**Kick-off: folding crop-spraying drone, 100 L**

Our customer is a farm-equipment brand that sells through dealers and has its machines made under contract. Its growers and spraying contractors lose time refilling small drones. They want a battery-electric multirotor that sprays 100 L per fill and travels to the field on a trailer. Plan for 20,000 a year.

**Needs**
- Payload 100 kg of liquid. Mass without liquid, battery included: 85 kg at most.
- Spray at least 35 L/min, with droplet size set in flight independently of flow. The pilot must see how much liquid is left.
- Hover with a full tank on 24 kW at 52 V.
- One dead motor must not bring down a full aircraft; it has to be able to land.
- Ready to fly: within 3.6 m square. Folded by hand: within 1.7 × 1.2 m and 1.1 m high.
- Carry a full tank through gusts and hard landings of 2 g.
- The spraying gear comes off without tools, for washing and repair.
- Outdoor use from 0 to 40 °C in sun, rain, dust and crop chemicals, with a hose-down every evening.

**Given: the battery.** The customer's 52 V, 41 Ah pack weighs 14.7 kg and delivers 500 A continuously. Its body is 330 × 154 × 255 mm. It drops in from above, and its plug faces down beside one long side, 108 mm from the body's middle.

**Cost** matters, but this is a middle-priced working machine, not a cheap one. Dealers must be able to replace whatever breaks in a crash.

**The maker** is a moulding and die-casting house with its own electronics line. It has no composite lay-up shop and no carbon-filled moulding compound. Assembly is largely by hand, so avoid fitting and adjusting at the bench.

---

## What a full tank asks of each corner

I plan for 77 kg dry, so 177 kg full, or 1,736 N. The liquid's centre ends up 124 mm behind the rotor centre. If the dry aircraft balances in the middle, the whole shifts 100 × 124 / 177 = 70 mm, and each rear corner carries 471 N instead of 434. I rate every corner for 800 N peak, 1.8 times the weight in all. The other load cases are 2 g on the sprayer and one dead motor.

## Eight rotors, four arms

| Layout within 3.6 m | Disc area | Result |
|---|---|---|
| Four single rotors, up to 1.8 m | 10.2 m² | A dead motor leaves a corner without lift |
| Eight equal arms, rotors up to 1.05 m | 6.9 m² | Less disc, twice the hinges |
| Four coaxial pairs, 1.575 m | 7.8 m² | Chosen |

Counting each pair as one disc, the downwash is √(1736 / (2 × 1.2 × 7.8)) = 9.6 m/s, and the ideal power 16.7 kW. Staying within 24 kW needs 70 % overall efficiency, which is demanding.

With a rear motor dead, its corner gives about 400 N. To balance a full tank, the other rear corner must then give 542 N and the front ones 468 and 326 N. That is possible, but on the motors' short-time rating.

The motors drive directly: 105 A × 0.16 N m/A = 17 N m in hover, about 18 at the rear, against 20 lasting and 33 peak. Two 6004 bearings carry each shaft. Their widths may vary by 0.24 mm together, which behind a circlip would take a shim picked for each motor. So an M6 screw with a washer in the shaft's end clamps both inner rings and the spacer between them against the hub. The spacer matches the base's land between the outer rings within 0.03 mm, so that this can't overload the balls.

## Where the arms fold

Hinged at the frame, the arms would be 840 and 960 mm long. Folded alongside, their motors would span 1.65 m, nearly the whole permitted length, and stick out far beyond nose and tank. So a fixed stub carries each hinge, 578 mm from the rotor. The front arms fold rearward and the rear ones forward, with the blades laid back toward the hinges.

- **Outer tube, 58 × 2.5 mm carbon:** at its locking screws, if it carried everything alone, 800 N × 512 mm / 4.5 cm³ = 91 MPa.
- **Stub, 62 × 3 mm carbon:** at the rear stub's bolt, 800 N × 979 mm / 6.5 cm³ = 121 MPa.
- **Hinge:** 800 N × 578 mm over two bushes 56 mm apart is 8.3 kN on each end of a 12 mm pin. Its nut stops at the pin's shoulder and squeezes four disc springs, which press the fork onto the bushes with up to 2.9 kN. So nobody has to set the friction by hand.

A hooked lever opposite the pin draws the arm into a pad, and a sprung clip holds the lever. A sensor in each hinge stops the motors from arming while that arm's latch is open.

## A tank around the battery

The battery sits between two side beams, its underside 535 mm above ground. The space below would hold a tank of about 486 × 493 × 315 mm, only 75 L. Raising the airframe by the missing 125 mm would use all the permitted height. So the tank also rises behind the battery, where the filler is within reach. It holds an estimated 106 L.

The tank stands on four load cells, because a float would misread in tilted flight. Short free hoses keep the pumps from carrying its weight.

Tank, pumps, booms and legs form one module; four hand latches hold the airframe on it. The liquid lies behind both latch pairs, so the sprayer pivots on the front pads. At 2 g, 2,276 N × 319 / 195 / 2 = 1.9 kN pulls on each rear latch. With preload I take 2.2 kN.

## Droplets without pressure

With hydraulic nozzles, flow and droplet size both follow pressure. Spinning discs separate them. An 85 mm disc at 8,700 rpm has a rim speed of 39 m/s, so 10 L/min takes 0.167 kg/s × 39² = 250 W. Two discs sharing 35 L/min would need about 440 W each, so I use four, each with a 280 W motor. Two pumps give 20 L/min each. At 2 bar that is 67 W of hydraulic power from a 250 W unit.

## Current and leads

Two copper bars of 20 × 6 mm distribute the battery's current in the nose. Each arm gets two 25 mm² leads for 116 A in hover. They run inside the tubes, with slack at the hinge, to a twin controller on the arm, where the downwash cools its fins. Three short leads go on to each motor. Two separate data buses each reach all eight motors.

## What 20,000 a year makes of the pieces

| Pieces | Material | Process | What it asks of the shape |
|---|---|---|---|
| Side beams, rails, hinges, motor mounts, controller cases | Aluminium A380 | Die casting, fits machined | Draft, open channels, ribs |
| Cross members, crossbars | Aluminium 6061-T6 | Sawn tube | Straight, drilled or plain |
| Legs, skids | Aluminium 6061-T6 | Tube bending in T4, then ageing to T6 | One bend radius, 64 mm |
| Arm tubes, stubs, booms | Carbon fibre | Bought, cut and drilled | Round; arm tubes and stubs bonded and locked, booms clamped |
| Blades, spray housings | PA6-GF30 | Injection moulding | Cored thick sections |
| Nose, radome, tower cap | ASA | Injection moulding | Draft, lapped or glued joints |
| Tank | HDPE | Blow moulding | Large radii |
| Tank seats, outlets, neck ring | HDPE | Injection moulding | Weld faces |
| Shafts, blade pins | Stainless steel 304 | Cold heading, grinding, threading | Round, headed |
| Busbars | Copper | Sawn, drilled, tinned | Flat |

Battery, motor windings and magnets, bearings, pumps, valves, sensors and load cells are bought.

## Assembly and repair

1. Build motors and controllers; fit them to the arm tubes.
2. Bolt beams and cross members together; add the tray with busbars and supply board, then stubs, arms and leads.
3. Fit the flight controller and radio, then the nose with its sensors.
4. Bring both crossbars, with load cells and pumps already on them, to the tank; add legs and booms.
5. Latch the airframe on, plug it in, fit blades and battery.

Two nuts release a rotor's blades. An arm comes off at its hinge pin once its leads are freed. The booms' hinge nuts stop at a shoulder too; there, soft washers squeezed from 2.3 to about 2 mm between the fork's cheeks set the friction.

## Check against the brief

| Target | Verdict |
|---|---|
| 100 kg liquid | Tank volume 106 L by estimate, to be measured on the first moulded tank; flight to be tested |
| 85 kg dry | Not shown yet: the mass budget of 77 kg leaves 8 kg for the changes below, whose mass has to be worked out; to be weighed with them |
| 35 L/min, free droplet size | 40 L/min by pump rating; droplets to be tested. Once the changes below add more than a quarter of a kilogram, the 500 A limit cuts the sprayer back while the tank is full, and the flow can miss 35 L/min until enough liquid is sprayed off: with all 8 kg added, only 500 - 464 - 1 - 8 × 4 = 3 A of the sprayer's 34 A are left at first. So these changes must stay light |
| Liquid left | Four load cells; accuracy to be tested |
| 24 kW hover | Open: 4 × 116 A × 52 V is already 24 kW at 77 kg, and with all 8 kg added it would take 74 % overall efficiency to stay there. Blades, motors and controllers must be worked out for that, or mass saved elsewhere, and then tested. With the sprayer at full power and 72 W for the nose's electronics, 4 × 116 A + 1,822 W / 52 V = 499 A, which leaves the battery no reserve, and each kilogram that the changes below add takes 464 A × 1.5 / 177 = 4 A more. In steady flight the flight controller therefore cuts the sprayer back to stay within 500 A, and for gusts the pack has to be confirmed for some seconds at 464 A × (800 / 434)^1.5 = 1,160 A |
| One dead motor | Lift balances on paper; to be tested. The dead motor's partner needs up to 17 × 400 / 217 = 31 N m, against 20 lasting, so its heating during a landing has to be worked out first |
| 3.6 m open | Met: 3.24 × 3.22 m |
| 1.7 × 1.2 × 1.1 m folded | About 1.54 × 1.06 × 0.98 m, to be checked on the first build |
| 2 g, full tank | To be tested, rails and latches first; for gusts, the fatigue strength of the arms' tubes, castings and hinge pins has to be worked out |
| Tool-free separation | Met: four latches and hand plugs, but lifting the airframe off, about 46 kg without battery, takes two people |
| Weather, chemicals | To be tested |
| Crash repair by dealers | Blades, arms and stubs unscrew; repair times to be tested |
| No fitting at the bench | Missed in part: the blades' friction nuts are set by hand. Spring washers must set this friction, with every nut tightened against a shoulder. They belong under the plate that joins the pins, so that lift can't raise it, and their strength has to be worked out, since lift also tilts the blades' roots against them. The motors need no shims, and the nuts of arm and boom hinges stop at shoulders; the friction of these hinges is to be tested |
| Cost | Not costed |

The weak spots are my own trade-offs:

- **Blades.** I estimate flutter from about 2,475 rpm in damp glass-filled nylon, 12 % above the 2,200 rpm peak. A spin test must prove it, and I want a long-carbon grade from outside before release.
- **Folded width.** The blades lie beside the motors, so the folded aircraft is 1.54 m wide, about half a metre more than it is long.
- **Atomizers.** At 10 L/min each disc needs 0.27 N m of the motor's 0.28. At 35 L/min in all it needs 0.24, which caps the speed at about 10,000 rpm. If the finest droplets need more, a stronger motor must go in.
- **Controllers.** I estimate transistors at 140 °C against a limit of 150. Both motors of an arm share one board, and the arms have no fuses. A dead motor leaves its partner running, but a failed board can cost the whole corner. Each motor must get its own controller, fused at the busbars, that stays well below this limit even when its partner is dead. This adds mass, and the room at the busbars, in the tubes and beside the folded arms has to be worked out.

These changes and those in the table must be in and tested before release. The model that follows doesn't show them yet.

design.py (build123d, millimetres) builds the pieces and their assembly, and ends with product, the parts list, where each made piece names the folder of its shop programs. Its other words: bodies: what moves as one, the first standing still; joins: how the copies of a body hold; joints: a tree, each at 0 in the pose drawn; after: joints that move first; holds_by: the pair that keeps a setting, or hand, or load; lifts_off: kept on by its weight, or free to be pulled out; stops: copies that meet at the end of a range; cables: drawn only; order: each copy with the way it comes from, and how far; show: about six seconds of the product at work; comes_out: pulls right out; bends: pressed aside as the other moves; yearly: how many are made in a year; spec: the ratings, loads, sizes and flows of such a product; drives: what moves each axis; tools: tool points with their payload; balances: it walks, flies, swims or balances. Part 1 of 7:

FILE: design.py
"""Coaxial spraying drone: four folding arms, eight rotors, 100 L sprayer with four atomizers."""
import math
from functools import cache

from build123d import *

DRAFT = 1  # deg, on moulded and die-cast walls
SHUT_OFF = 3  # deg, on edges and windows where one half of a mould shuts on the other
WALL_ROOT, RIB_ROOT = 1.3, 0.6  # radii in the inside corners of mouldings: between walls, and at the feet of ribs and pins
PITCH = {3: 0.5, 4: 0.7, 5: 0.8, 6: 1, 8: 1.25, 10: 1.5}  # ISO metric coarse
CLEAR = {3: 3.4, 4: 4.5, 5: 5.5, 6: 6.6, 8: 9}  # ISO 273 medium
CAP_HEAD = {3: (5.5, 2.5), 4: (7, 3), 5: (8.5, 4), 6: (10, 5), 8: (13, 6)}  # ISO 4762: head, key
NUT = {4: (7, 3.2, 5), 5: (8, 4.7, 6.2), 6: (10, 5.2, 7), 8: (13, 6.8, 9.2), 10: (16, 8.4, 11.4)}  # ISO 7040: flats, hexagon, height
DOWEL_PRESS = 0.03  # holes for m6 pins are reamed this far under size
UP, DOWN = (0, 0, 1), (0, 0, -1)


def sin(degrees):
    return math.sin(math.radians(degrees))


def cos(degrees):
    return math.cos(math.radians(degrees))


def tan(degrees):
    return math.tan(math.radians(degrees))


def polar(radius, degrees):
    return radius * cos(degrees), radius * sin(degrees)


def corners(x, y):
    return [(x, y), (-x, y), (-x, -y), (x, -y)]


def both_sides(*points):
    """The corners of an outline that is symmetric about its u axis."""
    return [*points, *((u, -v, *r) for u, v, *r in reversed(points) if v)]


def facing(point, way):
    """A place at the point, with its z along way."""
    return Plane(tuple(point), z_dir=tuple(way)).location


def hole(at, along, d, depth, **more):
    return {"at": tuple(at), "along": tuple(along), "d": d, "depth": depth, **more}


def tapped(at, along, size, depth, through=False):
    """A coarse thread; a blind one is drilled three pitches deeper."""
    core = round(size - PITCH[size] + 0.01, 1)
    return hole(at, along, core, round(depth + (5 if through else 3) * PITCH[size], 1), tap=size, tap_depth=depth + through * 2 * PITCH[size])


# Motor: z = 0 on the mount's face
MOTOR_HEIGHT = 70
STATOR_D, STATOR_STACK, STATOR_BORE, STATOR_Z = 155, 16, 120, 24
SLOTS, POLES = 36, 42
BELL_D, BELL_BORE, BELL_Z, BELL_TOP = 164, 160, 20, 46
AIR_GAP = 0.5
BEARING_BORE, BEARING_D, BEARING_WIDE = 20, 42, 12  # 6004
BEARING_LANDS = (27, 27.5)  # inner ring's outside, outer ring's inside
BEARING_Z = (5, 29)
TOWER_TOP = BEARING_Z[1] + BEARING_WIDE
MOTOR_BOLT = 38  # half the square of the four M6 feet
FOOT_D = 12
BASE_UNDER = 6  # underside of the stator ring and spokes
PILOT_D, PILOT_LONG = 49, 3
SEAT_STOCK = 0.5
SPIDER_TOP, HUB_TOP = 50, 62
SHAFT_END, SHAFT_HEAD_D, SHAFT_HEAD = BEARING_Z[0] + 1, 25, 3  # it ends inside the lower bearing
SHAFT_WASHER = (CLEAR[6], 26, 3)  # its screw clamps both inner rings and their spacer against the hub
SHAFT_PRESS, BEARING_PRESS, PIN_PRESS, PIN_PLAY = 0.04, 0.034, 0.02, 0.1  # N7: the bearings stay tight in the tower to 105 C
FAN_D, FAN_WALL, FAN_ROOF = 174, 2.2, 2
FAN_ROWS = ((50, 57.5), (59.5, 67))
FAN_VANES = (-56, -29, 0, 29, 56)  # across each quarter, straight for the mould's slides
VENT_D, VENT_TOP, VENT_SLOTS, VENT_SILL = 166, 15, 60, 6.3
PIN_RADIUS, PIN_D, PIN_FOOT, PIN_HEAD_D, PIN_THREAD = 58, 14, 50, 19, 8
POST_D = 25
ROOT_D, ROOT_THICK, BLADE_WASHER = 52, 15, 2.5
ROOT_BUSH = (PIN_D, 18, ROOT_THICK)
BLADE_Z = MOTOR_HEIGHT + BLADE_WASHER + ROOT_THICK / 2
CLAMP_Z = MOTOR_HEIGHT + 2 * BLADE_WASHER + ROOT_THICK
CLAMP_THICK, CLAMP_BOSS = 4, 10
NUT_FLANGE_D, NUT_FLANGE = 17.9, 2.2  # DIN 6926 M8
PIN_SHOULDER, PIN_TOP = CLAMP_Z + CLAMP_BOSS - 2, CLAMP_Z + CLAMP_BOSS + 13  # the shank ends inside the plate; the lock nut sets the washers' friction
ROTOR_D = 1575
NECK_HALF, NECK_END = 19, 44
BLADE_SWING, WASHER_D = 101.7, 44
BLADE_EDGE = 0.8  # land at both edges
ROOT_POCKETS, ROOT_SPOKE, ROOT_SKIN, SLOT_WIDE = (14.6, 20.4), 2.6, 3, (2.4, 4)  # between two rings, under the washer
NECK_SLOTS = (((9.8, 12.2), (116, 16.4)), ((11, 4), (122, 6.5)), ((11, -4), (122, -3.9)), ((9.8, -12.2), (108, -14.2)))  # narrow, and along the pull
# span from the pin, leading edge y, trailing edge y, pitch, thickness
BLADE_STATIONS = ((NECK_END - 6, 18, -18, 0, 14.2), (62, 20, -21, 3, 12.8), (90, 26, -33, 10, 9.3), (125, 35, -56, 20, 6.8), (165, 39, -66, 22, 6.5),
                  (230, 38, -62, 19, 6.5), (320, 34, -55, 15, 6.5), (420, 29, -47, 12, 6.5), (520, 24, -39, 10, 6.2),
                  (610, 19, -32, 8.5, 5.2), (680, 14, -27, 7.5, 3.8), (ROTOR_D / 2 - PIN_RADIUS - 0.5, 3, -24, 7, 2.2))
NECK_FORM, WING_FORM, WING_FROM = (3.3, 0.7, 1.1), (2.9, 0.5, 1.3), 150  # the thickness along the chord: scale, and powers toward nose and tail
MOTOR_HOLES = [tapped((x, y, 0), UP, 6, 15) for x, y in corners(MOTOR_BOLT, MOTOR_BOLT)]
PINS = [(PIN_RADIUS, 0), (-PIN_RADIUS, 0)]
PIN_HOLES = [hole((x, y, MOTOR_HEIGHT), DOWN, PIN_D - 0.25, MOTOR_HEIGHT - PIN_FOOT + 1, ream=PIN_D) for x, y in PINS]
PLATE_HOLES = [hole((x, y, CLAMP_Z + CLAMP_BOSS), DOWN, PIN_D - 0.25, CLAMP_BOSS + 1, ream=PIN_D) for x, y in PINS]
BLADE_STOP, BLADE_STOP_D = (31.5, 19.5), 6.4
LEAD_WINDOW = (-27, 27, 61, 72)  # in the vent cover, for the phase leads

# Arm: x runs outward along the tube
ARM_Z, ROTOR_X, ROTOR_Y = 706, 830, 818
FRONT_SWEEP, REAR_SWEEP = 43, 50  # ahead of and behind the cross axis
FRONT_ARM, REAR_ARM = 840, 960  # rotor axis to the beam's end face
CANT = 3  # the motors lean inward
TUBE_D, STUB_D, TUBE_WALL, BOND_GAP = 58, 62, 2.5, 0.1
MOUNT_X, MOUNT_Y, MOUNT_HALF, MOUNT_EAR = 50, 48, 44, 7
SCOOP_X, SCOOP_Y = 26, 29
SOCKET_D, MOUNT_SOCKET = 65, (-128, -52)  # mouth and bottom
COVER_SCREW_X, COVER_BACK = 44, 33
MOUNT_LOCK_X, PILOT_RIB, PILOT_DEEP = -62, (22, 38, 3.4), PILOT_LONG + 0.5  # four ribs are bored for each motor's pilot
LOCK_X, LOCK_Y, LOCK_Z, LOCK_BOSS_D = 66, 9, 42, 10.6  # screws that clock and lock the tube in the knuckle and the mount
TUBE_PLUG = 7
MOUNT_HOLES = [hole(Vector(x, y, s * MOUNT_HALF).rotate(Axis.Y, -CANT), Vector(0, 0, -s).rotate(Axis.Y, -CANT), CLEAR[6], MOUNT_EAR + 1)
               for x, y in corners(MOTOR_BOLT, MOTOR_BOLT) for s in (1, -1)]
MOUNT_HOLES += [tapped((COVER_SCREW_X, s * SCOOP_Y, 0), (0, -s, 0), 3, 5, True) for s in (1, -1)]
MOUNT_HOLES += [tapped((MOUNT_LOCK_X, s * LOCK_Z, 0), (0, -s, 0), 5, 16, True) for s in (1, -1)]

# Hinge: origin on the tube's axis beside the pin, which lies toward +y
HINGE_AT, HINGE_SIDE, HINGE_PIN_D, HINGE_PIN_LONG, FOLD_STOP = 578, 20, 12, 100, -43.3
FOLDS, STOP_EDGE, STOP_TRIM = (135, 135, 138, 138), (37.6, 42.2), (2.5, 1.5, 30)  # folded, the arms of a side lie parallel; a trim stops the front ones early
ROTOR_STOW, BLADE_STOW, LATCH_FREE = ((17, -18), (-16, 20)), ((90, 95), (98, 87)), 90  # for folding: front and rear rotors, upper and lower blades, latch
FORK_SOCKET, FORK_SOCKET_D, FORK_BACK, FORK_FRONT = (-108, -64), 69, -59.5, 45
CHEEK_IN, CHEEK_OUT, PIN_BOSS = 33.2, 43, 45.5
HINGE_SPRING = (HINGE_PIN_D + 0.2, 25, HINGE_PIN_LONG - 2 * PIN_BOSS)  # the nut stops at the pin's shoulder, and disc springs of this length set the friction
STOP_WALL, STOP_GAP, BUFFER, BUFFER_X = -35, 0.3, (14, 16, 2.5), 35  # the latch draws the arm 0.5 into a pad, which holds it against 33 N m
KNUCKLE_SOCKET, LUG_IN, LUG_OUT = (78, 26), 23, 32
BUSH_D, BUSH_LONG, BUSH_FLANGE = 14, 9, 20
STUB_ANTENNA = -241
CABLE_CLAMP, SUPPLY_WAYS, CAN_WAY = (42, 52), [(-5, 6), (-5, -6)], (-14, 0)
STUB_PIN_X, STUB_PIN = -86, (5, 10)  # two flush pins clock and lock the fork on its stub
SENSOR_X, SENSOR_Z, SENSOR_D, SENSOR_LONG, MAGNET = -66, 10, 8, 16, (6, 3)  # from the latch's pivot: the arm-locked sensor
LATCH_X, LATCH_Y, LATCH_PIN_D, LATCH_SWING = 62, -45, 8, 136
HOOK_AT, CLIP_AT, LEVER_LONG, LEVER_HALF, LEVER_BACK, LEVER_FACE = 32, 100, 116, 22, -9, -18
LATCH_LUG, PIVOT_LONG, CATCH_LONG, HOOK_DRAW = 16.5, 45, 85, 1.4
CLIP_SCREW_X, CLIP_ROOT = -84, 0.8
FORK_HOLES = [hole((0, HINGE_SIDE, PIN_BOSS), DOWN, HINGE_PIN_D - 0.25, 2 * PIN_BOSS + 1, ream=HINGE_PIN_D + 0.02)]
FORK_HOLES += [hole((LATCH_X - x, LATCH_Y, CHEEK_OUT), DOWN, LATCH_PIN_D - 0.2, 2 * CHEEK_OUT + 1, ream=LATCH_PIN_D - DOWEL_PRESS) for x in (HOOK_AT, CLIP_AT)]
FORK_HOLES += [hole((STUB_PIN_X, 0, s * FORK_SOCKET_D / 2), (0, 0, -s), STUB_PIN[0] - 0.2, 6, ream=STUB_PIN[0] - DOWEL_PRESS) for s in (1, -1)]
FORK_HOLES += [hole((LATCH_X + SENSOR_X, STOP_WALL - 3.5, SENSOR_Z), (0, 1, 0), SENSOR_D, 6)]
KNUCKLE_HOLES = [hole((0, HINGE_SIDE, LUG_OUT), DOWN, BUSH_D - 0.25, 2 * LUG_OUT + 1, ream=BUSH_D - 0.02),
                 hole((LATCH_X, LATCH_Y, LATCH_LUG), DOWN, LATCH_PIN_D - 0.2, 2 * LATCH_LUG + 1, ream=LATCH_PIN_D - DOWEL_PRESS)]
KNUCKLE_HOLES += [tapped((LOCK_X, y, s * LOCK_Z), (0, 0, -s), 5, 16, True) for y in (LOCK_Y, -LOCK_Y) for s in (1, -1)]
LEVER_HOLES = [hole((0, 0, LEVER_HALF + 1), DOWN, LATCH_PIN_D + 0.1, 2 * LEVER_HALF + 2), tapped((CLIP_SCREW_X, LEVER_BACK, 0), (0, -1, 0), 3, 4, True)]
CLIP_HOLES = [hole((CLIP_SCREW_X, LEVER_BACK + 1.6, 0), (0, -1, 0), CLEAR[3], 3)]
COLLAR_Y, COLLAR_Z, COLLAR_LONG, COLLAR_SEAT, SPIGOT_D, SPIGOT_LONG = 37, 43, 28, 8, 68, 28
COLLAR_BOLTS = corners(28, 33.5)
STUB_BOLT_X, STUB_BOLT_HOLE = -19, 8.1  # an M8 bolt through beam, spigot and stub clocks and locks them
COLLAR_HOLES = [hole((STUB_BOLT_X, 0, s * SPIGOT_D / 2), (0, 0, -s), STUB_BOLT_HOLE, 5) for s in (1, -1)]

# Speed controller: origin on the tube's axis, the case toward +y
ESC_AT, ESC_X, ESC_Z = -201, 69, 60
ESC_FLOOR, ESC_DECK, ESC_RIM, ESC_SEAM, ESC_LID = 39, 42, 62, 63, 8
FOAM, FOAM_GAP, LID_SPIGOT_D = 1.5, 1, 5.5  # the controller's gaskets, free and squeezed
ESC_BOARD_Y, ESC_BOARD, ESC_NOTCH = 44, (130, 112, 2), (7.2, 6.7, 2.5)  # its corners clear the lid's bosses
ESC_BOARD_SCREWS = corners(61, 44)
ESC_CLAMP_BOLTS, ESC_CLAMP_SEAT, ESC_CLAMP_BOSS = corners(57, 47), 15, 25
ESC_LID_SCREWS = corners(63.5, 54.8)
ESC_INLET, ESC_DUCT, DUCT_WALL, FIN_TIP = (-41, -23, -19, 19), (-52.5, -21.5, -20, 20), 3, 15  # the supply's way from the tube, under the board
ESC_SUPPLY, ESC_PLUG, ESC_CAN_HOLE = [(-32, 10), (-32, -10)], (-58.5, 0), -37.5  # on the board
BRIDGE_X, PHASE_PAD = (-2, 22, 46), (-6.5, 18.5)  # each half bridge, and its terminal from there; the second motor's are turned half round
SUPPLY_HOLE_D, PHASE_HOLE_D, CAN_HOLE_D = 8.2, 5, 6  # for 25 and 10 mm2, fine-stranded
THERMAL_PAD = (-14, 56, -50, 50)
PHASE_Y, PHASE_Z, PHASE_D, CONTACT_HOLE, PHASE_SOCKET, PHASE_PLUG = 52, (12, 23, 34), 6, 8.5, 6, 16
HOLDER_X, HOLDER_THICK, HOLDER_Y, HOLDER_TIP, HOLDER_HALF = -78, 6.2, -79.8, -95, 45.5  # the fork that snaps over the socket of the other folded arm's mount
HOLDER_TRIM, HOLDER_NIB = (2.5, 1.2, 4), 0.6  # its rubber edge: nose, legs and their length; each nib is squeezed this much, and both hold 100 N
ESC_HOLES = [tapped((x, ESC_CLAMP_BOSS + 0.5, z), (0, 1, 0), 4, 9.5) for x, z in ESC_CLAMP_BOLTS] + [tapped((x, ESC_RIM, z), (0, -1, 0), 3, 7.5)
        for x, z in ESC_LID_SCREWS]
ESC_HOLES += [tapped((x, ESC_BOARD_Y, z), (0, -1, 0), 3, 5.5) for x, z in ESC_BOARD_SCREWS] + [hole((ESC_X, PHASE_Y, s * z), (-1, 0, 0), CONTACT_HOLE, 4)
        for z in PHASE_Z for s in (1, -1)]

# Centre body; the beams are drawn about the arms' level
BEAM_X, BEAM_INNER, BEAM_GUSSET, BEAM_HALF, BEAM_WEB, BEAM_END_WALL = 242, 190, 166, 44, 3.2, 8
BEAM_TOP, BEAM_UNDER = ARM_Z + BEAM_HALF, ARM_Z - BEAM_HALF
BEAM_ENDS = [(Vector(ROTOR_X, s * ROTOR_Y) - polar(arm, s * sweep), s * sweep) for s, arm, sweep in ((-1, FRONT_ARM, FRONT_SWEEP), (1, REAR_ARM, REAR_SWEEP))]
CROSS_Y, CROSS_X, CROSS_WIDE, CROSS_HIGH, CROSS_WALL, CROSS_CORNER = (-172, 32), 196, 40, 80, 2, 3
CROSS_BOLTS, CROSS_BOLT, BEAM_FLANGE = [(185, -10), (185, 10)], 8, 2  # the flanges are this much thicker beside the members' seats
CROSS_SEAT = (CROSS_WIDE / 2 + 4, CROSS_HIGH / 2 + 0.1, 5)  # half sizes and corner of a milled seat, with room for the member's coat
CROSS_TOP, CROSS_FACE = ARM_Z + CROSS_HIGH / 2, CROSS_Y[0] - CROSS_WIDE / 2
BAY_Y = -70
PAYLOAD_LATCH_Y, PAYLOAD_LATCH_X, PAYLOAD_LATCH_Z = (BAY_Y - 70, BAY_Y + 70), BEAM_X + 12, 640
KEEPER_SCREW_Z, KEEPER_HALF, PAYLOAD_LATCH_SWING = 14, 27.5, 122
RAIL_PINS, RAIL_PIN_D, RAIL_PIN_LONG, RAIL_PIN_DEEP = [(220, BAY_Y - 40), (220, BAY_Y + 40)], 8, 30, 12
RAIL_PADS, RAIL_PAD, RAIL_GAP = [(227, -195), (227, 45)], (12, 25, 3), 2.4  # the latches draw the beam 0.6 into each pad, with 700 N
GUIDE_SCREWS, GUIDE_X, GUIDE_TOP, GUIDE_HALF, GUIDE_WALL = corners(22, 29), 160, 798, 42, 2.4
SIDE_BOX_SCREWS = (BAY_Y, 12)
BEAM_HOLES = [tapped((BEAM_X, y, s * KEEPER_SCREW_Z), (-1, 0, 0), 5, 9, True) for y in PAYLOAD_LATCH_Y for s in (1, -1)]
BEAM_HOLES += [hole((*tuple(point + polar(STUB_BOLT_X, heading))[:2], s * BEAM_HALF), (0, 0, -s), STUB_BOLT_HOLE, 8) for point, heading in BEAM_ENDS
               for s in (1, -1)]
BEAM_HOLES += [hole((BEAM_X, BAY_Y + y, z), (-1, 0, 0), CLEAR[4], BEAM_WEB + 1) for y, z in GUIDE_SCREWS]
BEAM_HOLES += [tapped((BEAM_X, BAY_Y, s * SIDE_BOX_SCREWS[1]), (-1, 0, 0), 4, 4, True)
               for s in (1, -1)] + [hole((BEAM_X, BAY_Y, 0), (-1, 0, 0), 6, BEAM_WEB + 1)]
KEEPER_HOLES = [hole((-x, 0, KEEPER_HALF + 0.5), DOWN, LATCH_PIN_D - 0.2, 2 * KEEPER_HALF + 2, ream=LATCH_PIN_D - DOWEL_PRESS) for x in (HOOK_AT, CLIP_AT)]

# Nose: facets as (point, outward normal), for the side at +x
NOSE_WALL, NOSE_EDGE, NOSE_SEAM, NOSE_REAR, DECK_HALF = 2.6, 7, -232, -151, 189
BELLY_EDGE = 173  # the belly ends in a land under each beam
ROOF_WALL, LAP_LIP, LAP_LONG, LAP_HALF, LAP_FOAM = 4.2, 1.4, 6.2, 184, 2  # the deck's lip laps over a ledge of the shell, and squeezes a foam strip by a quarter
DECK = ((0, -286, 791), (0, -0.012, 1))
ROOF = ((72, -286, 791), (36, -1.4, 118))
KEEL = ((0, -360, 612), (0, -0.012, -1))
BELLY = ((44, -360, 612), (53, -1.7, -136))
CHEEK = ((148, -297, 713), (0.735, -0.672, 0.09))
JAW = ((0, -410, 728), (0, -114, -48))
NOSE_FACETS = [KEEL, BELLY, CHEEK, JAW, ((0, -410, 728), (0, -62, 58)), ((82, -380, 660), (51, -44, -56)), ((191, -260, 700), (1, -0.012, 0))]
TOWER_Y, TOWER_FOOT, TOWER_FLATS, TOWER_CORNER, TOWER_TAPER, TOWER_SEAM, TOWER_TOP_Z = -290, 789, 114, 49, 1.7, 953, 975
RADOME_GATE = 46.5  # a tab inside takes the gate, clear of the cap's glue face
TOWER_BLEND = (3, 5)  # the blend at the tower's foot is on the radome, as the shell is drawn forward
TOWER_SCREWS = [(x, TOWER_Y + y) for x, y in (polar(TOWER_FLATS / 2 - 3.7, a) for a in range(0, 360, 90))]
RADAR_SCREWS, TOWER_CABLES = [(x, TOWER_Y) for x in (28, -28)], (33, TOWER_Y + 33)
CAMERA_Z, CAMERA_D, CAMERA_R = 963, 12, 56
RTK_X, RTK_Y, RTK_BOSS_D, RTK_STEP, RTK_D, RTK_TOP = 168, -198, 62, 802, 41, 832
SOCKET_Y, SOCKET_SCREWS = -178, [(x, y) for x in (47, -47) for y in (-184, -162)]
SOCKET_HEAD, SOCKET_SHOULDER, SOCKET_FACE = (-31, 31, -198, -161), 754, 764  # only its head stands out of the deck
FOAM_BLOCK, FOAM_PRESS, BULKHEAD_Y, STUB_PLUG_X = 15, 2, -160, 4  # blocks that shut the nose off from the beams and the front stubs
BEAM_WAYS = [(9, (208, 721)), (9, (208, 691)), (3, (218, 682)), (2, (218, 730)), (2, (223, 724)), (4, (224, 690))]  # supply, CAN, lock sensor, antenna, data
STUB_WAYS = [(9, (13, 6)), (9, (13, -6)), (3, (21, 0)), (2, (15, 14))]  # beside the stub's bolt: supply, CAN, lock sensor
RECESS_FLOOR, SOCKET_GASKET = 758.6, 3  # the floor drains rearward and squeezes the gasket by a third
DECK_SCREWS = [(x, -167) for x in (112, -112)]
NOSE_TIES, TIE_D, TIE_HALF, TIE_END = [(x, -222) for x in (90, -90)], 7, 9, 775  # the deck's pegs hold the shell's top
TRAY_FRONT, TRAY_WELLS = CROSS_FACE - 2.6, [(s * x, 715) for x in (22, 90) for s in (1, -1)]  # the screws between the bars sit in insulating wells
TRAY_SCREWS = [(s * x, z) for x, z in ((155, 678), (155, 715), (86, 671)) for s in (1, -1)] + TRAY_WELLS
BUS_Y, BUS_Z, BUS_HALF, BUS_WIDE, BUS_THICK = -204, (732, 698), 146, 20, 6
STRAP_X, STRAP_WIDE, STRAP_THICK, STRAP_GAP = (-26, 26), 24, 5, 8  # plus, minus; the sleeved minus strap passes the plus bar
STRAP_TAPS, HUB_TAP, FRONT_TAP, REAR_TAP = (-6, 6), 45, 92, 138
BUS_TAPS = [s * x for s in (1, -1) for x in (*(STRAP_X[1] + u for u in STRAP_TAPS), HUB_TAP, FRONT_TAP, REAR_TAP)]
BUS_SCREWS, BUS_PILOT = (-115, 115), 8.2  # blind holes leave 3.8 of nylon between the live screws and the frame
HUB_BOARD, HUB_Y, HUB_Z, HUB_SCREWS = (120, 56, 1.6), -203, 655, corners(55, 23)
HUB_SUPPLY, HUB_WIRE_D, HUB_OUTLET = [(-37, 20), (37, 20)], 4, (14, 20)
HUB_UNIT_PLUGS, HUB_CAN_PLUGS, HUB_BATTERY_PLUG = [(x, -22) for x in range(-35, 36, 14)], [(12.5 * k - 7, -12) for k in range(5)], (54.2, -12)
PAYLOAD_WAYS, WAY_BORES = [(76, 652), (0, 623)], (12, 6)  # the power lead's grommet, the signal socket
ARM_LUG, HUB_LUG, LUG_BEND, LUG_THICK = (13, 10, 14), (10, 5.5, 9), 30, 2  # width, barrel and its length, for 25 and 6 mm2
MODULE_Y, MODULE_Z, MODULE_X, MODULE_SCREW = -232, 715, (-42, 42), 34
MODULE_EARS, BARRIER_Y = [(-MODULE_SCREW, 0), *((MODULE_SCREW, z) for z in (-35, 0, 35))], -209.5  # four posts a module, and a rib between the bars
NOSE_SCREW_Y, NOSE_SCREW_X = -203, (-100, -24, 24, 100)
FACE_SCREWS, NOSE_DRAINS = ((JAW, 52, 660), (JAW, -52, 660), (CHEEK, 168, 682)), [(12, -214), (-12, -214)]  # facet, x and z of the screws that hold the leads' saddles
RADOME_PANEL, COMPASS = (42, 827, 0.5), (22, 5)  # the compass lies in the cap, 240 above the busbars
CHIN_SCREWS, ROD_ANTENNA = [(18, -322), (-18, -322)], (120, -235)
LIDAR_SCREWS = [(0, 22), (0, -22)]
BATTERY_X, BATTERY_HALF_Y, BATTERY_UNDER, BATTERY_TOP, BATTERY_GROOVE, BATTERY_SEAMS = 165, 77, 535, 790, 55.5, (-110, -55, 0, 55, 110)
STRIKE, STRIKE_SCREWS, STRIKE_Z = (GUIDE_X + 0.5, 196, 36, 2.5), [(190, 24), (190, -24)], 792.3  # under each guide's top
CATCH_X, CATCH_Y, CATCH_UNDER, CATCH_BITE, CATCH_TRAVEL = 136, (-24, 2), 778, 7, 8.5  # the battery's sprung catches, beside its handle
GUIDE_HOLES = [hole((x, y, GUIDE_TOP), DOWN, CLEAR[4], 4) for x, y in STRIKE_SCREWS]


def height_on(facet, x, y, inset=0):
    """Where the upright through (x, y) meets a facet, or the wall's inside."""
    point, normal = Vector(facet[0]), Vector(facet[1]).normalized()
    return point.Z - (normal.X * (abs(x) - point.X) + normal.Y * (y - point.Y) + inset) / normal.Z


def on_facet(facet, x, y, inset=0):
    """A place on a facet, with its z outward and its x away from the middle."""
    side = math.copysign(1, x)
    nx, ny, nz = facet[1]
    return Plane((x, y, height_on(facet, x, y, inset)), x_dir=(side * abs(nz), 0, -nx * math.copysign(1, nz)), z_dir=(side * nx, ny, nz)).location


def on_face(facet, x, z):
    """A place on an upright facet, with z outward and y rising."""
    (px, py, pz), (nx, ny, nz) = facet
    side = math.copysign(nx, x)
    return Plane((x, py - (nx * (abs(x) - px) + nz * (z - pz)) / ny, z), x_dir=(-ny, side, 0), z_dir=(side, ny, nz)).location


def hole_at(place, d, depth):
    return hole(place.position, -Plane(place).z_dir, d, depth)


LIDAR = Plane((-CHEEK[0][0], *CHEEK[0][1:]), x_dir=(-CHEEK[1][1], -CHEEK[1][0], 0), z_dir=(-CHEEK[1][0], *CHEEK[1][1:])).location
NOSE_SCREWS = [on_facet(KEEL if abs(x) < 40 else BELLY, x, NOSE_SCREW_Y) for x in NOSE_SCREW_X]
NOSE_HOLES = [hole_at(on_facet(DECK, x, y), CLEAR[3], ROOF_WALL + 1) for x, y in TOWER_SCREWS + RADAR_SCREWS]
NOSE_HOLES += [hole_at(on_facet(DECK, 0, TOWER_Y), 12, ROOF_WALL + 1), hole_at(on_facet(DECK, *TOWER_CABLES), 6, ROOF_WALL + 1)]
NOSE_HOLES += [hole_at(on_facet(KEEL, x, y), CLEAR[3], NOSE_WALL + 1) for x,
               y in CHIN_SCREWS] + [hole_at(on_facet(KEEL, 0, CHIN_SCREWS[0][1]), 10, NOSE_WALL + 1)]
NOSE_HOLES += [hole_at(LIDAR * Pos(x, y), CLEAR[3], NOSE_WALL + 1) for x,
               y in LIDAR_SCREWS] + [hole_at(LIDAR, 10, NOSE_WALL + 1)] + [hole_at(place, 4, NOSE_WALL + 1) for place in NOSE_SCREWS]
NOSE_HOLES += [hole_at(on_facet(BELLY, s * ROD_ANTENNA[0], ROD_ANTENNA[1]), 8, NOSE_WALL + 1) for s in (1, -1)]
NOSE_HOLES += [hole((x, y, height_on(ROOF, x, y, NOSE_WALL) + 1), DOWN, TIE_D + 0.2, 7) for x, y in NOSE_TIES]
SADDLE_SEATS = [on_face(*screw) for screw in FACE_SCREWS]
NOSE_HOLES += [hole_at(place, CLEAR[4], NOSE_WALL + 1) for place in SADDLE_SEATS] + [hole_at(on_facet(KEEL, x, y), 3, NOSE_WALL + 1) for x, y in NOSE_DRAINS]
TRAY_HOLES = [hole_at(place * Pos(0, 0, -NOSE_WALL), 2.8, 8) for place in NOSE_SCREWS]
CAP_HOLES = [hole(Vector(0, TOWER_Y, CAMERA_Z) + polar(CAMERA_R, a), (*polar(-1, a), 0), CAMERA_D, 9) for a in range(45, 360, 90)]
CROSS_HOLES = [hole((s * x, y, CROSS_HIGH / 2), DOWN, CLEAR[CROSS_BOLT], CROSS_HIGH + 1) for x, y in CROSS_BOLTS for s in (1, -1)]
FRONT_CROSS_HOLES = CROSS_HOLES + [hole((x, y - CROSS_Y[0], CROSS_HIGH / 2), DOWN, 3.4, CROSS_WALL + 1)
                                   for x, y in SOCKET_SCREWS + DECK_SCREWS] + [hole((x, -CROSS_WIDE / 2, z - ARM_Z), (0, 1, 0), 3.4, CROSS_WALL + 1)
                                                                               for x, z in TRAY_SCREWS]
BUS_HOLES = [tapped((x, 0, BUS_THICK), DOWN, 5, BUS_THICK, True) for x in BUS_TAPS] + [hole((x, 0, BUS_THICK), DOWN, 4, BUS_THICK + 1) for x in BUS_SCREWS]

# Landing gear; each side is drawn in its leaning plane: along the skid, up the legs, outward
SKID_X, SKID_Z, LEG_LEAN = 366, 19, 13.7
LEG_D, LEG_WALL, LEG_BEND, CROSSBAR_D, CROSSBAR_WALL = 32, 1.5, 64, 28, 2.5
FOOT_Y, KNEE_ANGLE, LEG_END, SKID_OVER = (-295, 381), 25, 26, 36
KNEE_H, LEG_RAKE, LEG_TOP, CROSSBAR_H = (79, 90), (11.7, 33.5), (639, 624), (393, 245)  # front, rear
ARCH_FOOT, ARCH_TOP, ARCH_H = 101, 186, 74  # from each foot
SPLIT = 0.3  # each half of a clamp stands this far from the tube's axis
SLEEVE_WALL, METAL_SEAT, THREAD_SEAT, GATE_PAD = 3, 6.5, 12, 6.5
PLASTIC_SEAT, PILOT_SEAT = 5, 10
CAP_HOLE, PILOT_HOLE, CORED_HOLE = 3.9, 2.7, 3.6  # for 3.5 tapping screws, and to be tapped M5
TEE_HALF, CROSSBAR_END = (45, 35), 21  # along the leg, and from its axis
CAP_LONG, CAP_BOLTS, CAP_AT = 62, corners(21, 23.5), 40
SADDLE_LONG, SADDLE_BOLTS = 60, corners(22, 20.5)
RAIL_WIDE, RAIL_LOW, RAIL_SKIN, RAIL_FLANGE, RAIL_RIB = 25, 592, 3.5, 4.5, 3  # a channel that opens inward
RAIL_KNEES, RAIL_BOSS_D, RAIL_PIN_BOSS = (-150, BAY_Y, 10), 10.5, (13, 13)  # the ribs zigzag between these and the pins, and take the latches' twist into the legs
LUG_FOOT = 614  # the open latch lever rests on the slope from here to the lug's eye
CLIP_SPACER, BOOM_CLIP_LONG, CLIP_SHELF = 50, 18, -40
LEAD_CLIP_H, LEAD_EYE, PAYLOAD_LEAD_D = 464, (21, -10), 8
PLUG_H, PLUG_EYE, PLUG_D, PLUG_LONG, PLUG_DEEP = 562, (42, 0), 22, 42, 14  # the payload's connector, on the left front leg


def along(point, distance, degrees):
    return tuple(a + b for a, b in zip(point, polar(distance, degrees)))


def leg_heading(k):
    """Up the front (0) or the rear (1) leg."""
    return 90 + (2 * k - 1) * LEG_RAKE[k]


def leg_point(k, h):
    knee = FOOT_Y[k] + (2 * k - 1) * KNEE_H[k] * tan(KNEE_ANGLE)
    return along((knee, KNEE_H[k]), (h - KNEE_H[k]) / cos(LEG_RAKE[k]), leg_heading(k))


def tee_frame(k):
    """On the left leg: x runs inward along the crossbar and y upward, in the plane of both tubes."""
    up = Plane(GEAR * Rot(0, 0, leg_heading(k))).x_dir
    return Plane((GEAR * Pos(leg_point(k, CROSSBAR_H[k]))).position, x_dir=(-1, 0, 0), z_dir=Vector(-1, 0, 0).cross(up)).location


def tee_angle(k):
    return math.degrees(math.acos(sin(LEG_LEAN) * cos(LEG_RAKE[k])))


def tee(k):
    leg = lambda t, side=0: along(polar(t, tee_angle(k)), side, tee_angle(k) - 90)
    end = TEE_HALF[k]
    return {"sleeves": [(leg(-end), leg(end), LEG_D), ((0, 0), (80, 0), CROSSBAR_D)],
            "bores": [(leg(-60), leg(60), LEG_D), ((CROSSBAR_END - 1, 0), (95, 0), CROSSBAR_D)],
            "bolts": [leg(t, side) for side in (-24, 24) for t in (end - 7, 7 - end)] + [(70, 22), (70, -22)], "gate": (0, 0),
            "webs": [[leg(end - 6, -25), leg(end - 3, 24), (72, 23), (72, -23), leg(3 - end, 24), leg(6 - end, -25)]]}


GEAR = Plane((SKID_X, 0, SKID_Z), x_dir=(0, 1, 0), z_dir=(cos(LEG_LEAN), 0, sin(LEG_LEAN))).location
LEG_PATHS = [[leg_point(k, LEG_TOP[k]), leg_point(k, KNEE_H[k]), along((FOOT_Y[k], 0), LEG_END, 90 - (2 * k - 1) * KNEE_ANGLE)] for k in (0, 1)]
SKID_PATH = [(FOOT_Y[k] + s * u, h) for k, s in ((0, 1), (1, -1)) for u, h in ((-SKID_OVER, 0), (ARCH_FOOT, 0), (ARCH_TOP, ARCH_H))[::s]]
CAP_PLACES = [Pos(along(leg_point(k, LEG_TOP[k]), -CAP_AT, leg_heading(k))) * Rot(0, 0, leg_heading(k)) for k in (0, 1)]
RAIL_BOLTS = [tuple((place * Pos(bolt)).position)[:2] for place in CAP_PLACES for bolt in CAP_BOLTS]
RAIL_LATCH = (GEAR.inverse() * Pos(PAYLOAD_LATCH_X, 0, PAYLOAD_LATCH_Z)).position
RAIL_SEAT = GEAR.inverse() * Pos(0, 0, BEAM_UNDER - RAIL_GAP)
RAIL_HOLES = [tapped((x, y, 0), UP, 5, THREAD_SEAT) for x, y in RAIL_BOLTS]
RAIL_HOLES += [hole((y - LATCH_LUG, RAIL_LATCH.Y, RAIL_LATCH.Z), (1, 0, 0), LATCH_PIN_D - 0.2, 2 * LATCH_LUG + 1, ream=LATCH_PIN_D - DOWEL_PRESS)
               for y in PAYLOAD_LATCH_Y]
RAIL_HOLES += [hole((RAIL_SEAT * Pos(pin)).position, -Plane(RAIL_SEAT).z_dir, RAIL_PIN_D - 0.2, RAIL_PIN_DEEP + 1, ream=RAIL_PIN_D - DOWEL_PRESS) for pin in RAIL_PINS]

# Split clamps: tubes as (from, to, diameter) in the plane of the split
SHIN = lambda t, side=0: along(polar(t, 90 + KNEE_ANGLE), side, KNEE_ANGLE)
FOOT = {"sleeves": [((-SKID_OVER - 4, 0), (72, 0), LEG_D), ((0, 0), SHIN(60), LEG_D)],
        "bores": [((-SKID_OVER - 0.5, 0), (90, 0), LEG_D), (SHIN(4), SHIN(LEG_END + 2), LEG_D - 4), (SHIN(LEG_END - 0.5), SHIN(75), LEG_D)],
        "bolts": [(-SKID_OVER - 6, 0), SHIN(51, -23), SHIN(51, 23), (62, 23)], "webs": [[(-SKID_OVER - 6, 0), SHIN(51, -24), SHIN(54, 25), (63, 26), (63, 0)]],
        "windows": [[(14, 23), (6, 42), (46, 23)]]}
LEG_CAP = {"sleeves": [((-CAP_LONG / 2, 0), (CAP_LONG / 2, 0), LEG_D)], "bores": [((-50, 0), (50, 0), LEG_D, SHUT_OFF)], "bolts": CAP_BOLTS,
           "webs": [corners(CAP_BOLTS[0][0] + 2, CAP_BOLTS[0][1] + 2)]}
SADDLE = {"sleeves": [((-SADDLE_LONG / 2, 0), (SADDLE_LONG / 2, 0), CROSSBAR_D)] + [((x - 3, 0), (x + 3, 0), CROSSBAR_D + 4) for x in (-11, 11)],
          "bores": [((-50, 0), (50, 0), CROSSBAR_D)], "bolts": SADDLE_BOLTS,
          "webs": [corners(SADDLE_BOLTS[0][0] + 2, SADDLE_BOLTS[0][1] + 1)]}
RAIL_LEGS = [[along(leg_point(k, LEG_TOP[k]), t, leg_heading(k)) for t in (4, 0.5, -CAP_AT - CAP_LONG / 2, -100)] for k in (0, 1)]
RAIL = {"sleeves": [(top, mouth, LEG_D + 2) for top, end, mouth, beyond in RAIL_LEGS], "bores": [(end, beyond, LEG_D) for top, end, mouth, beyond in RAIL_LEGS],
        "bolts": RAIL_BOLTS,
        "webs": [[(-238, 659), (-195, 659), RAIL_BOLTS[2], RAIL_BOLTS[1]], [(78, 659), RAIL_BOLTS[4 + 3], RAIL_BOLTS[4 + 2], RAIL_BOLTS[4 + 1], (54, 622), (54, 659)]]}

# Spray boom: origin on its hinge, x outward
BOOM_AT, BOOM_SWEEP, BOOM_ROLL, BOOM_FOLD = (335, 272, 319), 30, 10, 120
BOOM_D, BOOM_WALL, BOOM_START, BOOM_BOLT, BOOM_BOLT_LONG = 25, 1.5, 36, 10, 40
ROOT_EYE, ROOT_HALF, ROOT_END, FRICTION_WASHER, BRACKET_H, BOOM_STOP_D, BOOM_STOP_LONG = 13, 13, 133, 2, 310, 8, 40
TEE_AT, DROP_AT, HEAD_AT, HEAD_SOCKET, CLIP_ON_BOOM = 195, 285, 443, 48, 479
NECK_D, NECK_LONG, VALVE_NECK_D, VALVE_AXIS, VALVE_END, HOSE_D, HOSE_BORE, FEED_D = 24, 14, 14, 13, 28, 14, 9.5, 10
OUTER_ATOMIZER, OUTER_VALVE = ((228, -11), 90), ((104, -13), 90)  # place and upward heading in the head
TEE_AXIS, TEE_END, TEE_FORK, BRANCH_RISE, BRANCH_LONG, BARB = -21.5, 36, -16, 25, 44, 12  # the tee's branch rises into the tube
TIE_AT, TIE, HOSE_BEND, HOSE_DIVE, DIVE_AT = -18, (3.6, 1.2), 25, 30, 2  # the outer hose leaves the tube inside the head
HEAD_DUCT, PEG_D, PEG_AT, PEG_DEEP = (66, -36, 10.5), 4, 6, 1.8  # pegs in the clamps' halves hold the necks of atomizers and valves
INNER_ATOMIZER, INNER_VALVE = ((52, -97), 105), ((-14, -72), 5)  # and in the drop arm
BOOM = Pos(BOOM_AT) * Rot(0, 0, BOOM_SWEEP)
BOOM_HINGE = BOOM * Rot(-BOOM_ROLL, 0, 0)
BOOM_STOP = (16, ROOT_EYE + BOOM_STOP_D / 2)
REAR_LEG_WAY = Plane(GEAR * Rot(0, 0, leg_heading(1))).x_dir
BRACKET = Plane((GEAR * Pos(leg_point(1, BRACKET_H))).position, x_dir=REAR_LEG_WAY, z_dir=Plane(BOOM_HINGE).z_dir.cross(REAR_LEG_WAY)).location
HINGE_IN_BRACKET = BRACKET.inverse() * BOOM_HINGE
BOOM_BRACKET = LEG_CAP | {"bores": [*LEG_CAP["bores"], ((-60, 0), (-37.5, 0), LEG_D + 2 * SLEEVE_WALL + 3, SHUT_OFF)]}  # relieved for the tee below it
FORK_IN, FORK_OUT = ROOT_HALF + FRICTION_WASHER, BOOM_BOLT_LONG / 2 - 0.1  # the nut stops at the bolt's shoulder; the washers' squeeze sets the friction
BRACKET_HOLES = [tapped((x, y, 0), UP, 5, THREAD_SEAT, True) for x, y in CAP_BOLTS]
BRACKET_HOLES += [hole((HINGE_IN_BRACKET * Pos(x, y, FORK_OUT + 1)).position, -Plane(HINGE_IN_BRACKET).z_dir, d, 2 * FORK_OUT + 2, **more)
                  for (x, y), d, more in (((0, 0), BOOM_BOLT + 0.1, {}), (BOOM_STOP, BOOM_STOP_D - 0.2, {"ream": BOOM_STOP_D - DOWEL_PRESS}))]


def neck_sleeve(seat, d, long):
    return seat[0], along(seat[0], long, seat[1]), d


def neck_bore(seat, d, long):
    return along(seat[0], -12, seat[1]), along(seat[0], long, seat[1]), d


BOOM_ROOT = {"sleeves": [((BOOM_START - 4, 0), (ROOT_END, 0), BOOM_D)], "bores": [((BOOM_START - 0.5, 0), (ROOT_END + 15, 0), BOOM_D)],
             "bolts": [(x, s * 20.5) for x in (46, ROOT_END - 22) for s in (1, -1)],
             "webs": [both_sides((26, 11), (44, 24), (ROOT_END - 20, 24), (ROOT_END - 2, 14))],
             "gate": (81, 0), "shell": [(x, 0, 0, r, r) for x, r in ((50, 14), (66, 20), (84, 21), (102, 19), (ROOT_END - 6, 14))]}
HEAD_SHELL = [(HEAD_SOCKET + 2, 0, 0, 14.5, 14.5), (66, 5, 0, 19, 17), (86, 17, 0, 22, 20), (110, 21, 0, 22, 21), (140, 20, 0, 20, 22), (175, 10, 0, 16, 23),
              (203, 3.5, 0, 11, 21), (228, -2, 0, 8, 12)]
HEAD = {"sleeves": [((0, 0), (HEAD_SOCKET + 8, 0), BOOM_D), neck_sleeve(OUTER_ATOMIZER, NECK_D, 21), neck_sleeve(OUTER_VALVE, VALVE_NECK_D, 20)],
        "bores": [((-15, 0), (HEAD_SOCKET + 5, 0), BOOM_D), neck_bore(OUTER_ATOMIZER, NECK_D, 18), neck_bore(OUTER_VALVE, VALVE_NECK_D, 24)],
        "shell": HEAD_SHELL, "room": HEAD_SHELL, "gate": HEAD_SHELL[5][:2],
        "bolts": [(10, 19), (10, -20), (60, -12.5), (90, -7), (118, -6), (112, 33), (168, 19), (209, -4), (247, -4)],
        "webs": [[(57, -17), (88, -11), (124, -9), (124, 4), (57, 0)]], "duct": HEAD_DUCT, "pegs": [(OUTER_ATOMIZER, NECK_D), (OUTER_VALVE, VALVE_NECK_D)]}
DROP_SHELL = [(0, -4, -90, 22, 11), (8, -25, -90, 27, 19), (25, -55, -90, 29, 22), (41, -78, -75, 26, 21), (51, -93, -75, 13, 13)]
DROP = {"sleeves": [((-30, 0), (32, 0), BOOM_D), neck_sleeve(INNER_ATOMIZER, NECK_D, 16), neck_sleeve(INNER_VALVE, VALVE_NECK_D, 30)],
        "bores": [((-45, 0), (45, 0), BOOM_D), neck_bore(INNER_ATOMIZER, NECK_D, 20), neck_bore(INNER_VALVE, VALVE_NECK_D, 40)], "shell": DROP_SHELL,
        "blend": WALL_ROOT, "room": DROP_SHELL, "gate": DROP_SHELL[2][:2], "pegs": [(INNER_ATOMIZER, NECK_D), (INNER_VALVE, VALVE_NECK_D)],
        "bolts": [(21, 19), (-21, 19), (-21, -19), (29, -22), (-7, -58), (-5, -85), (31, -96), (69, -86)], "webs": [[(-23, 0), (-23, 22), (23, 22), (23, 0)]]}

# Atomizer: z = 0 on its cap
ATOMIZER_D, ATOMIZER_CAP, ATOMIZER_FLOOR, ATOMIZER_SKIRT, ATOMIZER_WALL = 62, 3, -40, -60, 2.6
ATOMIZER_EARS, SPINNER_SCREWS = corners(24.5, 24.5), corners(9.5, 9.5)  # the motor's 19 x 19 pattern
RIM_BAND_D, RIM_BAND_TO, HOUSING_RIB = 65, -10, (2.2, 33.2, -44)  # the band under the cap; a rib under each ear: width, radius, end
FEED_Z, FEED_FROM, FEED_TO = -51.5, -48, -21.5
SPOUT, SPOUT_END, COVER_MOUTH = (-24, -14.5, -7.5, 7.5), -65, 25.5  # it turns the liquid down, inside the disc's cover
DISC_D, DISC_HUB, DISC_RIM, DISC_TEETH_TOP, DISC_TEETH, DISC_VANES = 85, -48, -84, -74, 48, 12

SPINNER_D, SPINNER_FLAT, EAR_CLAMP = 42, 3, (7, 0.6)  # the motor's stator, the flat on its 8 shaft, a hose clamp's band
ATOMIZER_HOLES = [hole((-ATOMIZER_D / 2, 0, FEED_Z), (1, 0, 0), FEED_D + 0.1, 10.5)]
NECK_FLOOR, CAP_SEAL, CAP_SPIGOT = (2.5, 5), (56, 1.5), (28.2, 29.4, 2.1)  # a floor shuts the neck; the O-ring lies between spigot and counterbore
SEAL_LEAD, SEAL_LEAD_ANGLE = 2, 18  # the counterbore's mouth is wider than the free O-ring, which goes in greased
SEAL_TOP = -ATOMIZER_CAP - SEAL_LEAD
CORE_D, CORE_PITCH, CORE_GROMMET, WEEP_HOLES = 2.6, 3.6, 14, [polar(24.4, a) for a in (125, -125)]  # three cores of 1.5 mm2 to each motor
NECK_HOLES = [hole((0, s * NECK_D / 2, PEG_AT), (0, -s, 0), PEG_D, 2.6) for s in (1, -1)]

# Tank, 105 L for a load of 100: facets as (point, outward normal), for the side at +x
CROSSBARS = [Pos(0, *tuple(tee_frame(k).position)[1:]) for k in (0, 1)]
CELL_X, CELL_SCREW, CELL_TOP, CELL_THICK, CELL_TONGUE, TANK_GAP = 125, 39.5, -3, 10, 18, 47
LEDGE_HIGH, LEDGE_SLOPE = 21, 22.5  # both of the tank's overhangs, from the crossbar's axis
SEAT_HALF, SEAT_REACH, SEAT_WALL, SEAT_RIBS, SEAT_INSERT = 60, 25, 4, (14, 35, 57), (7, 12)
SEAT_HOLES = [hole((0, CELL_SCREW, CELL_TOP), UP, *SEAT_INSERT)]
TANK_FRONT, TANK_REAR = CROSSBARS[0].position.Y + TANK_GAP, CROSSBARS[1].position.Y - TANK_GAP
TANK_X, TANK_DECK, TANK_TOP, TANK_WALL, TANK_ROUND, FILLER_Y, FILLER_D, FILLER_TOP = 243, 510, 748, 3, 14, 255, 166, 760
PUMP_X, PUMP_Y, PUMP_Z, PUMP_BACK, METER_BACK = 48, 30, -60, 76, 82  # 33 of free hose keeps the tank's weight off the pumps
PORT_D, PORT_BORE, PORT_PILOT, PORT_FLANGE, PORT_LONG, HOSE_LONG = 19, 14, 18, 28, 18, (60, 30)  # suction and pressure hose
TANK_VALLEY, NECK_BLEND = 8, 5
TANK_SIDE, TANK_LID_FACE = ((TANK_X, 0, 0), (1, 0, 0)), ((0, 0, TANK_DECK), UP)
TANK_SHOULDER, TANK_BILGE, TANK_NOSE = ((TANK_X, 0, 440), (70, 0, 58)), ((TANK_X, 0, 290), (170, 0, -133)), ((TANK_X, -185, 0), (73, -48, 0))
TANK_FLOOR = ((0, TANK_REAR, 168), (0, -35, -325))
TANK_LEDGES = [((0, y, bar.position.Z + LEDGE_HIGH), (0, s * sin(LEDGE_SLOPE), -cos(LEDGE_SLOPE))) for s, y, bar in zip((-1, 1), (TANK_FRONT, TANK_REAR), CROSSBARS)]
TANK_BODY = [TANK_SIDE, TANK_LID_FACE, TANK_SHOULDER, TANK_BILGE, TANK_NOSE, ((0, TANK_FRONT, 0), (0, -1, 0)), ((0, TANK_FRONT, 318), (0, -100, -150)),
             TANK_FLOOR, ((0, TANK_REAR, 0), (0, 1, 0)), ((TANK_X, 175, 0), (90, 42, 0))]
TANK_BROW = [TANK_SIDE, TANK_LID_FACE, TANK_SHOULDER, TANK_NOSE, ((0, -249, TANK_DECK), (0, -45, 29)), ((0, -278, 0), (0, -1, 0)),
             TANK_LEDGES[0], ((0, -100, 0), (0, 1, 0))]
TANK_TOWER = [TANK_SIDE, TANK_BILGE, TANK_BODY[-1], ((0, 62, 0), (0, -1, 0)), ((165, 90, 0), (105, -78, 0)), ((235, 170, 560), (90, 42, 13)),
              ((0, 500, 0), (0, 1, 0)), ((0, 0, TANK_TOP), UP),
              TANK_LEDGES[1], ((0, 0, 255), DOWN), ((150, 0, TANK_TOP), (75, 0, 93)), ((0, 135, TANK_TOP), (0, -30, 45)),
              ((0, 372, TANK_TOP), (0, 62, 45)),
              ((120, 270, TANK_TOP), (90, 42, 95)), ((72, 340, TANK_TOP), (66, 66, 52))]
TANK_RAMP = [((228, 0, 0), (1, 0, 0)), ((0, 12, TANK_DECK), (0, -3, 1)), ((172, 12, TANK_DECK), (105, -50, 70)), ((0, 200, 0), (0, 1, 0)), ((0, 0, 400), DOWN),
             ((0, 0, 700), UP)]
TANK_NOTCH = [((66, -250, 0), (1, 0.05, 0)), ((0, -250, 482), (0, 0.05, 1)), ((48, -250, 482), (1, 0.05, 1)), ((0, -203, 0), (0, 1, 0)),
              ((48, -203, 0), (1, 1, 0)), ((0, -203, 464), (0, 1, 1))]
TANK_HOLES = [hole((s * PUMP_X, TANK_REAR, CROSSBARS[1].position.Z + PUMP_Z), (0, -1, 0), PORT_PILOT, TANK_WALL + 1) for s in (1, -1)]
TANK_DRAIN = on_facet(TANK_FLOOR, 70, TANK_REAR - 31)
DRAIN_THREAD, DRAIN_LONG, DRAIN_SEAL = (20.96, 1.814), 17, (12, 21.3, 2)  # G1/2, and a flat seal which the cap squeezes by a fifth
TANK_HOLES += [hole_at(TANK_DRAIN, PORT_PILOT, TANK_WALL + 1)]
RING_D, RING_FLANGE_D, RING_TOP, RING_FLANGE, LID_TURN = 174, 198, 773, 4, 45
LID_GASKET, LID_SQUEEZE, RING_LAND = (169, 181, 7), 2, 92  # the notches end at this radius, 1.5 outside the gasket and 1 inside the pins' tips
LID_D, LID_FACETS, LID_UNDER, LID_TOP, LID_WALL, LID_BOSS_D, LID_BOSS_TOP, PORT_CAP_D, LID_CHAMFER = 218, 20, 753, 781, 3, 96, 805, 48, 5
LID_PINS, LID_PIN_D, LID_PIN_LONG, LID_VENTS, LID_VENT_D = 4, 4, 16, [polar(76, a) for a in (-100, -20, 60)], 12
LID_PIN_Z, LID_PILOT = RING_TOP - RING_FLANGE - LID_PIN_D / 2, RING_FLANGE_D / 2 + 0.6
LID_HOLES = [hole((*polar(LID_D / 2, a), LID_PIN_Z), (*polar(-1, a), 0), LID_PIN_D - 0.1, 11) for a in range(0, 360, 360 // LID_PINS)]


def outline(*points, r=0):
    """A sketch through corners (u, v) or (u, v, radius)."""
    with BuildSketch() as sketch:
        face = Face(Wire.make_polygon([p[:2] for p in points]))
        add(face if face.normal_at().Z > 0 else -face)
        for u, v, *own in points:
            if radius := own[0] if own else r:
                fillet(sketch.vertices().sort_by_distance((u, v, 0))[0], radius)
    return sketch.sketch


def rect(u0, u1, v0, v1, r=0):
    return outline((u0, v0), (u1, v0), (u1, v1), (u0, v1), r=r)


def discs(d, *centres):
    with BuildSketch() as sketch:
        with Locations(*centres or [(0, 0)]):
            Circle(d / 2)
    return sketch.sketch


def link_outline(a, da, b, db):
    """Two circles and their common tangents."""
    way = math.degrees(math.atan2(b[1] - a[1], b[0] - a[0]))
    turn = math.degrees(math.acos((da - db) / 2 / math.dist(a, b)))
    on = lambda centre, d, angle: Vector(centre) + polar(d / 2, way + angle)
    with BuildSketch() as sketch:
        with BuildLine():
            ThreePointArc(on(a, da, turn), on(a, da, 180), on(a, da, -turn))
            Line(on(a, da, -turn), on(b, db, -turn))
            ThreePointArc(on(b, db, -turn), on(b, db, 0), on(b, db, turn))
            Line(on(b, db, turn), on(a, da, turn))
        make_face()
    return sketch.sketch


def pad(sketches, axis, start, end, draft=0, mode=Mode.ADD, at=Location()):
    """Extrudes along axis from start to end, narrowing by draft. Sketch axes: (y, z) on X, (x, z) on Y, (x, y) on Z."""
    plane, way = {"X": (Plane.YZ, 1), "Y": (Plane.XZ, -1), "Z": (Plane.XY, 1)}[axis]
    solids = []
    for face in (f for s in (sketches if isinstance(sketches, list) else [sketches]) for f in s.faces()):
        solid = extrude(face, abs(end - start), dir=UP, taper=draft, mode=Mode.PRIVATE).solid()
        if solid.center().Z * way * (end - start) < 0:
            solid = solid.mirror(Plane.XY)
        solids.append(at * plane.offset(way * start).location * solid)
    if mode != Mode.PRIVATE:
        add(solids, mode=mode)
    return Part(solids)


def pocket(sketches, axis, start, end, draft=0, at=Location()):
    return pad(sketches, axis, start, end, draft, Mode.SUBTRACT, at)


def prism(sketches, axis, start, end, draft=0, at=Location()):
    return pad(sketches, axis, start, end, draft, Mode.PRIVATE, at)


def spin(*points, mode=Mode.ADD, at=Location()):
    """Revolves the corners (radius, z) or (radius, z, fillet) about z."""
    return revolve(at * Plane.XZ.location * outline(*points).face(), Axis(Plane(at).origin, Plane(at).z_dir), mode=mode)


def around(sketch, count, first=0):
    return [Rot(0, 0, first + k * 360 / count) * sketch for k in range(count)]
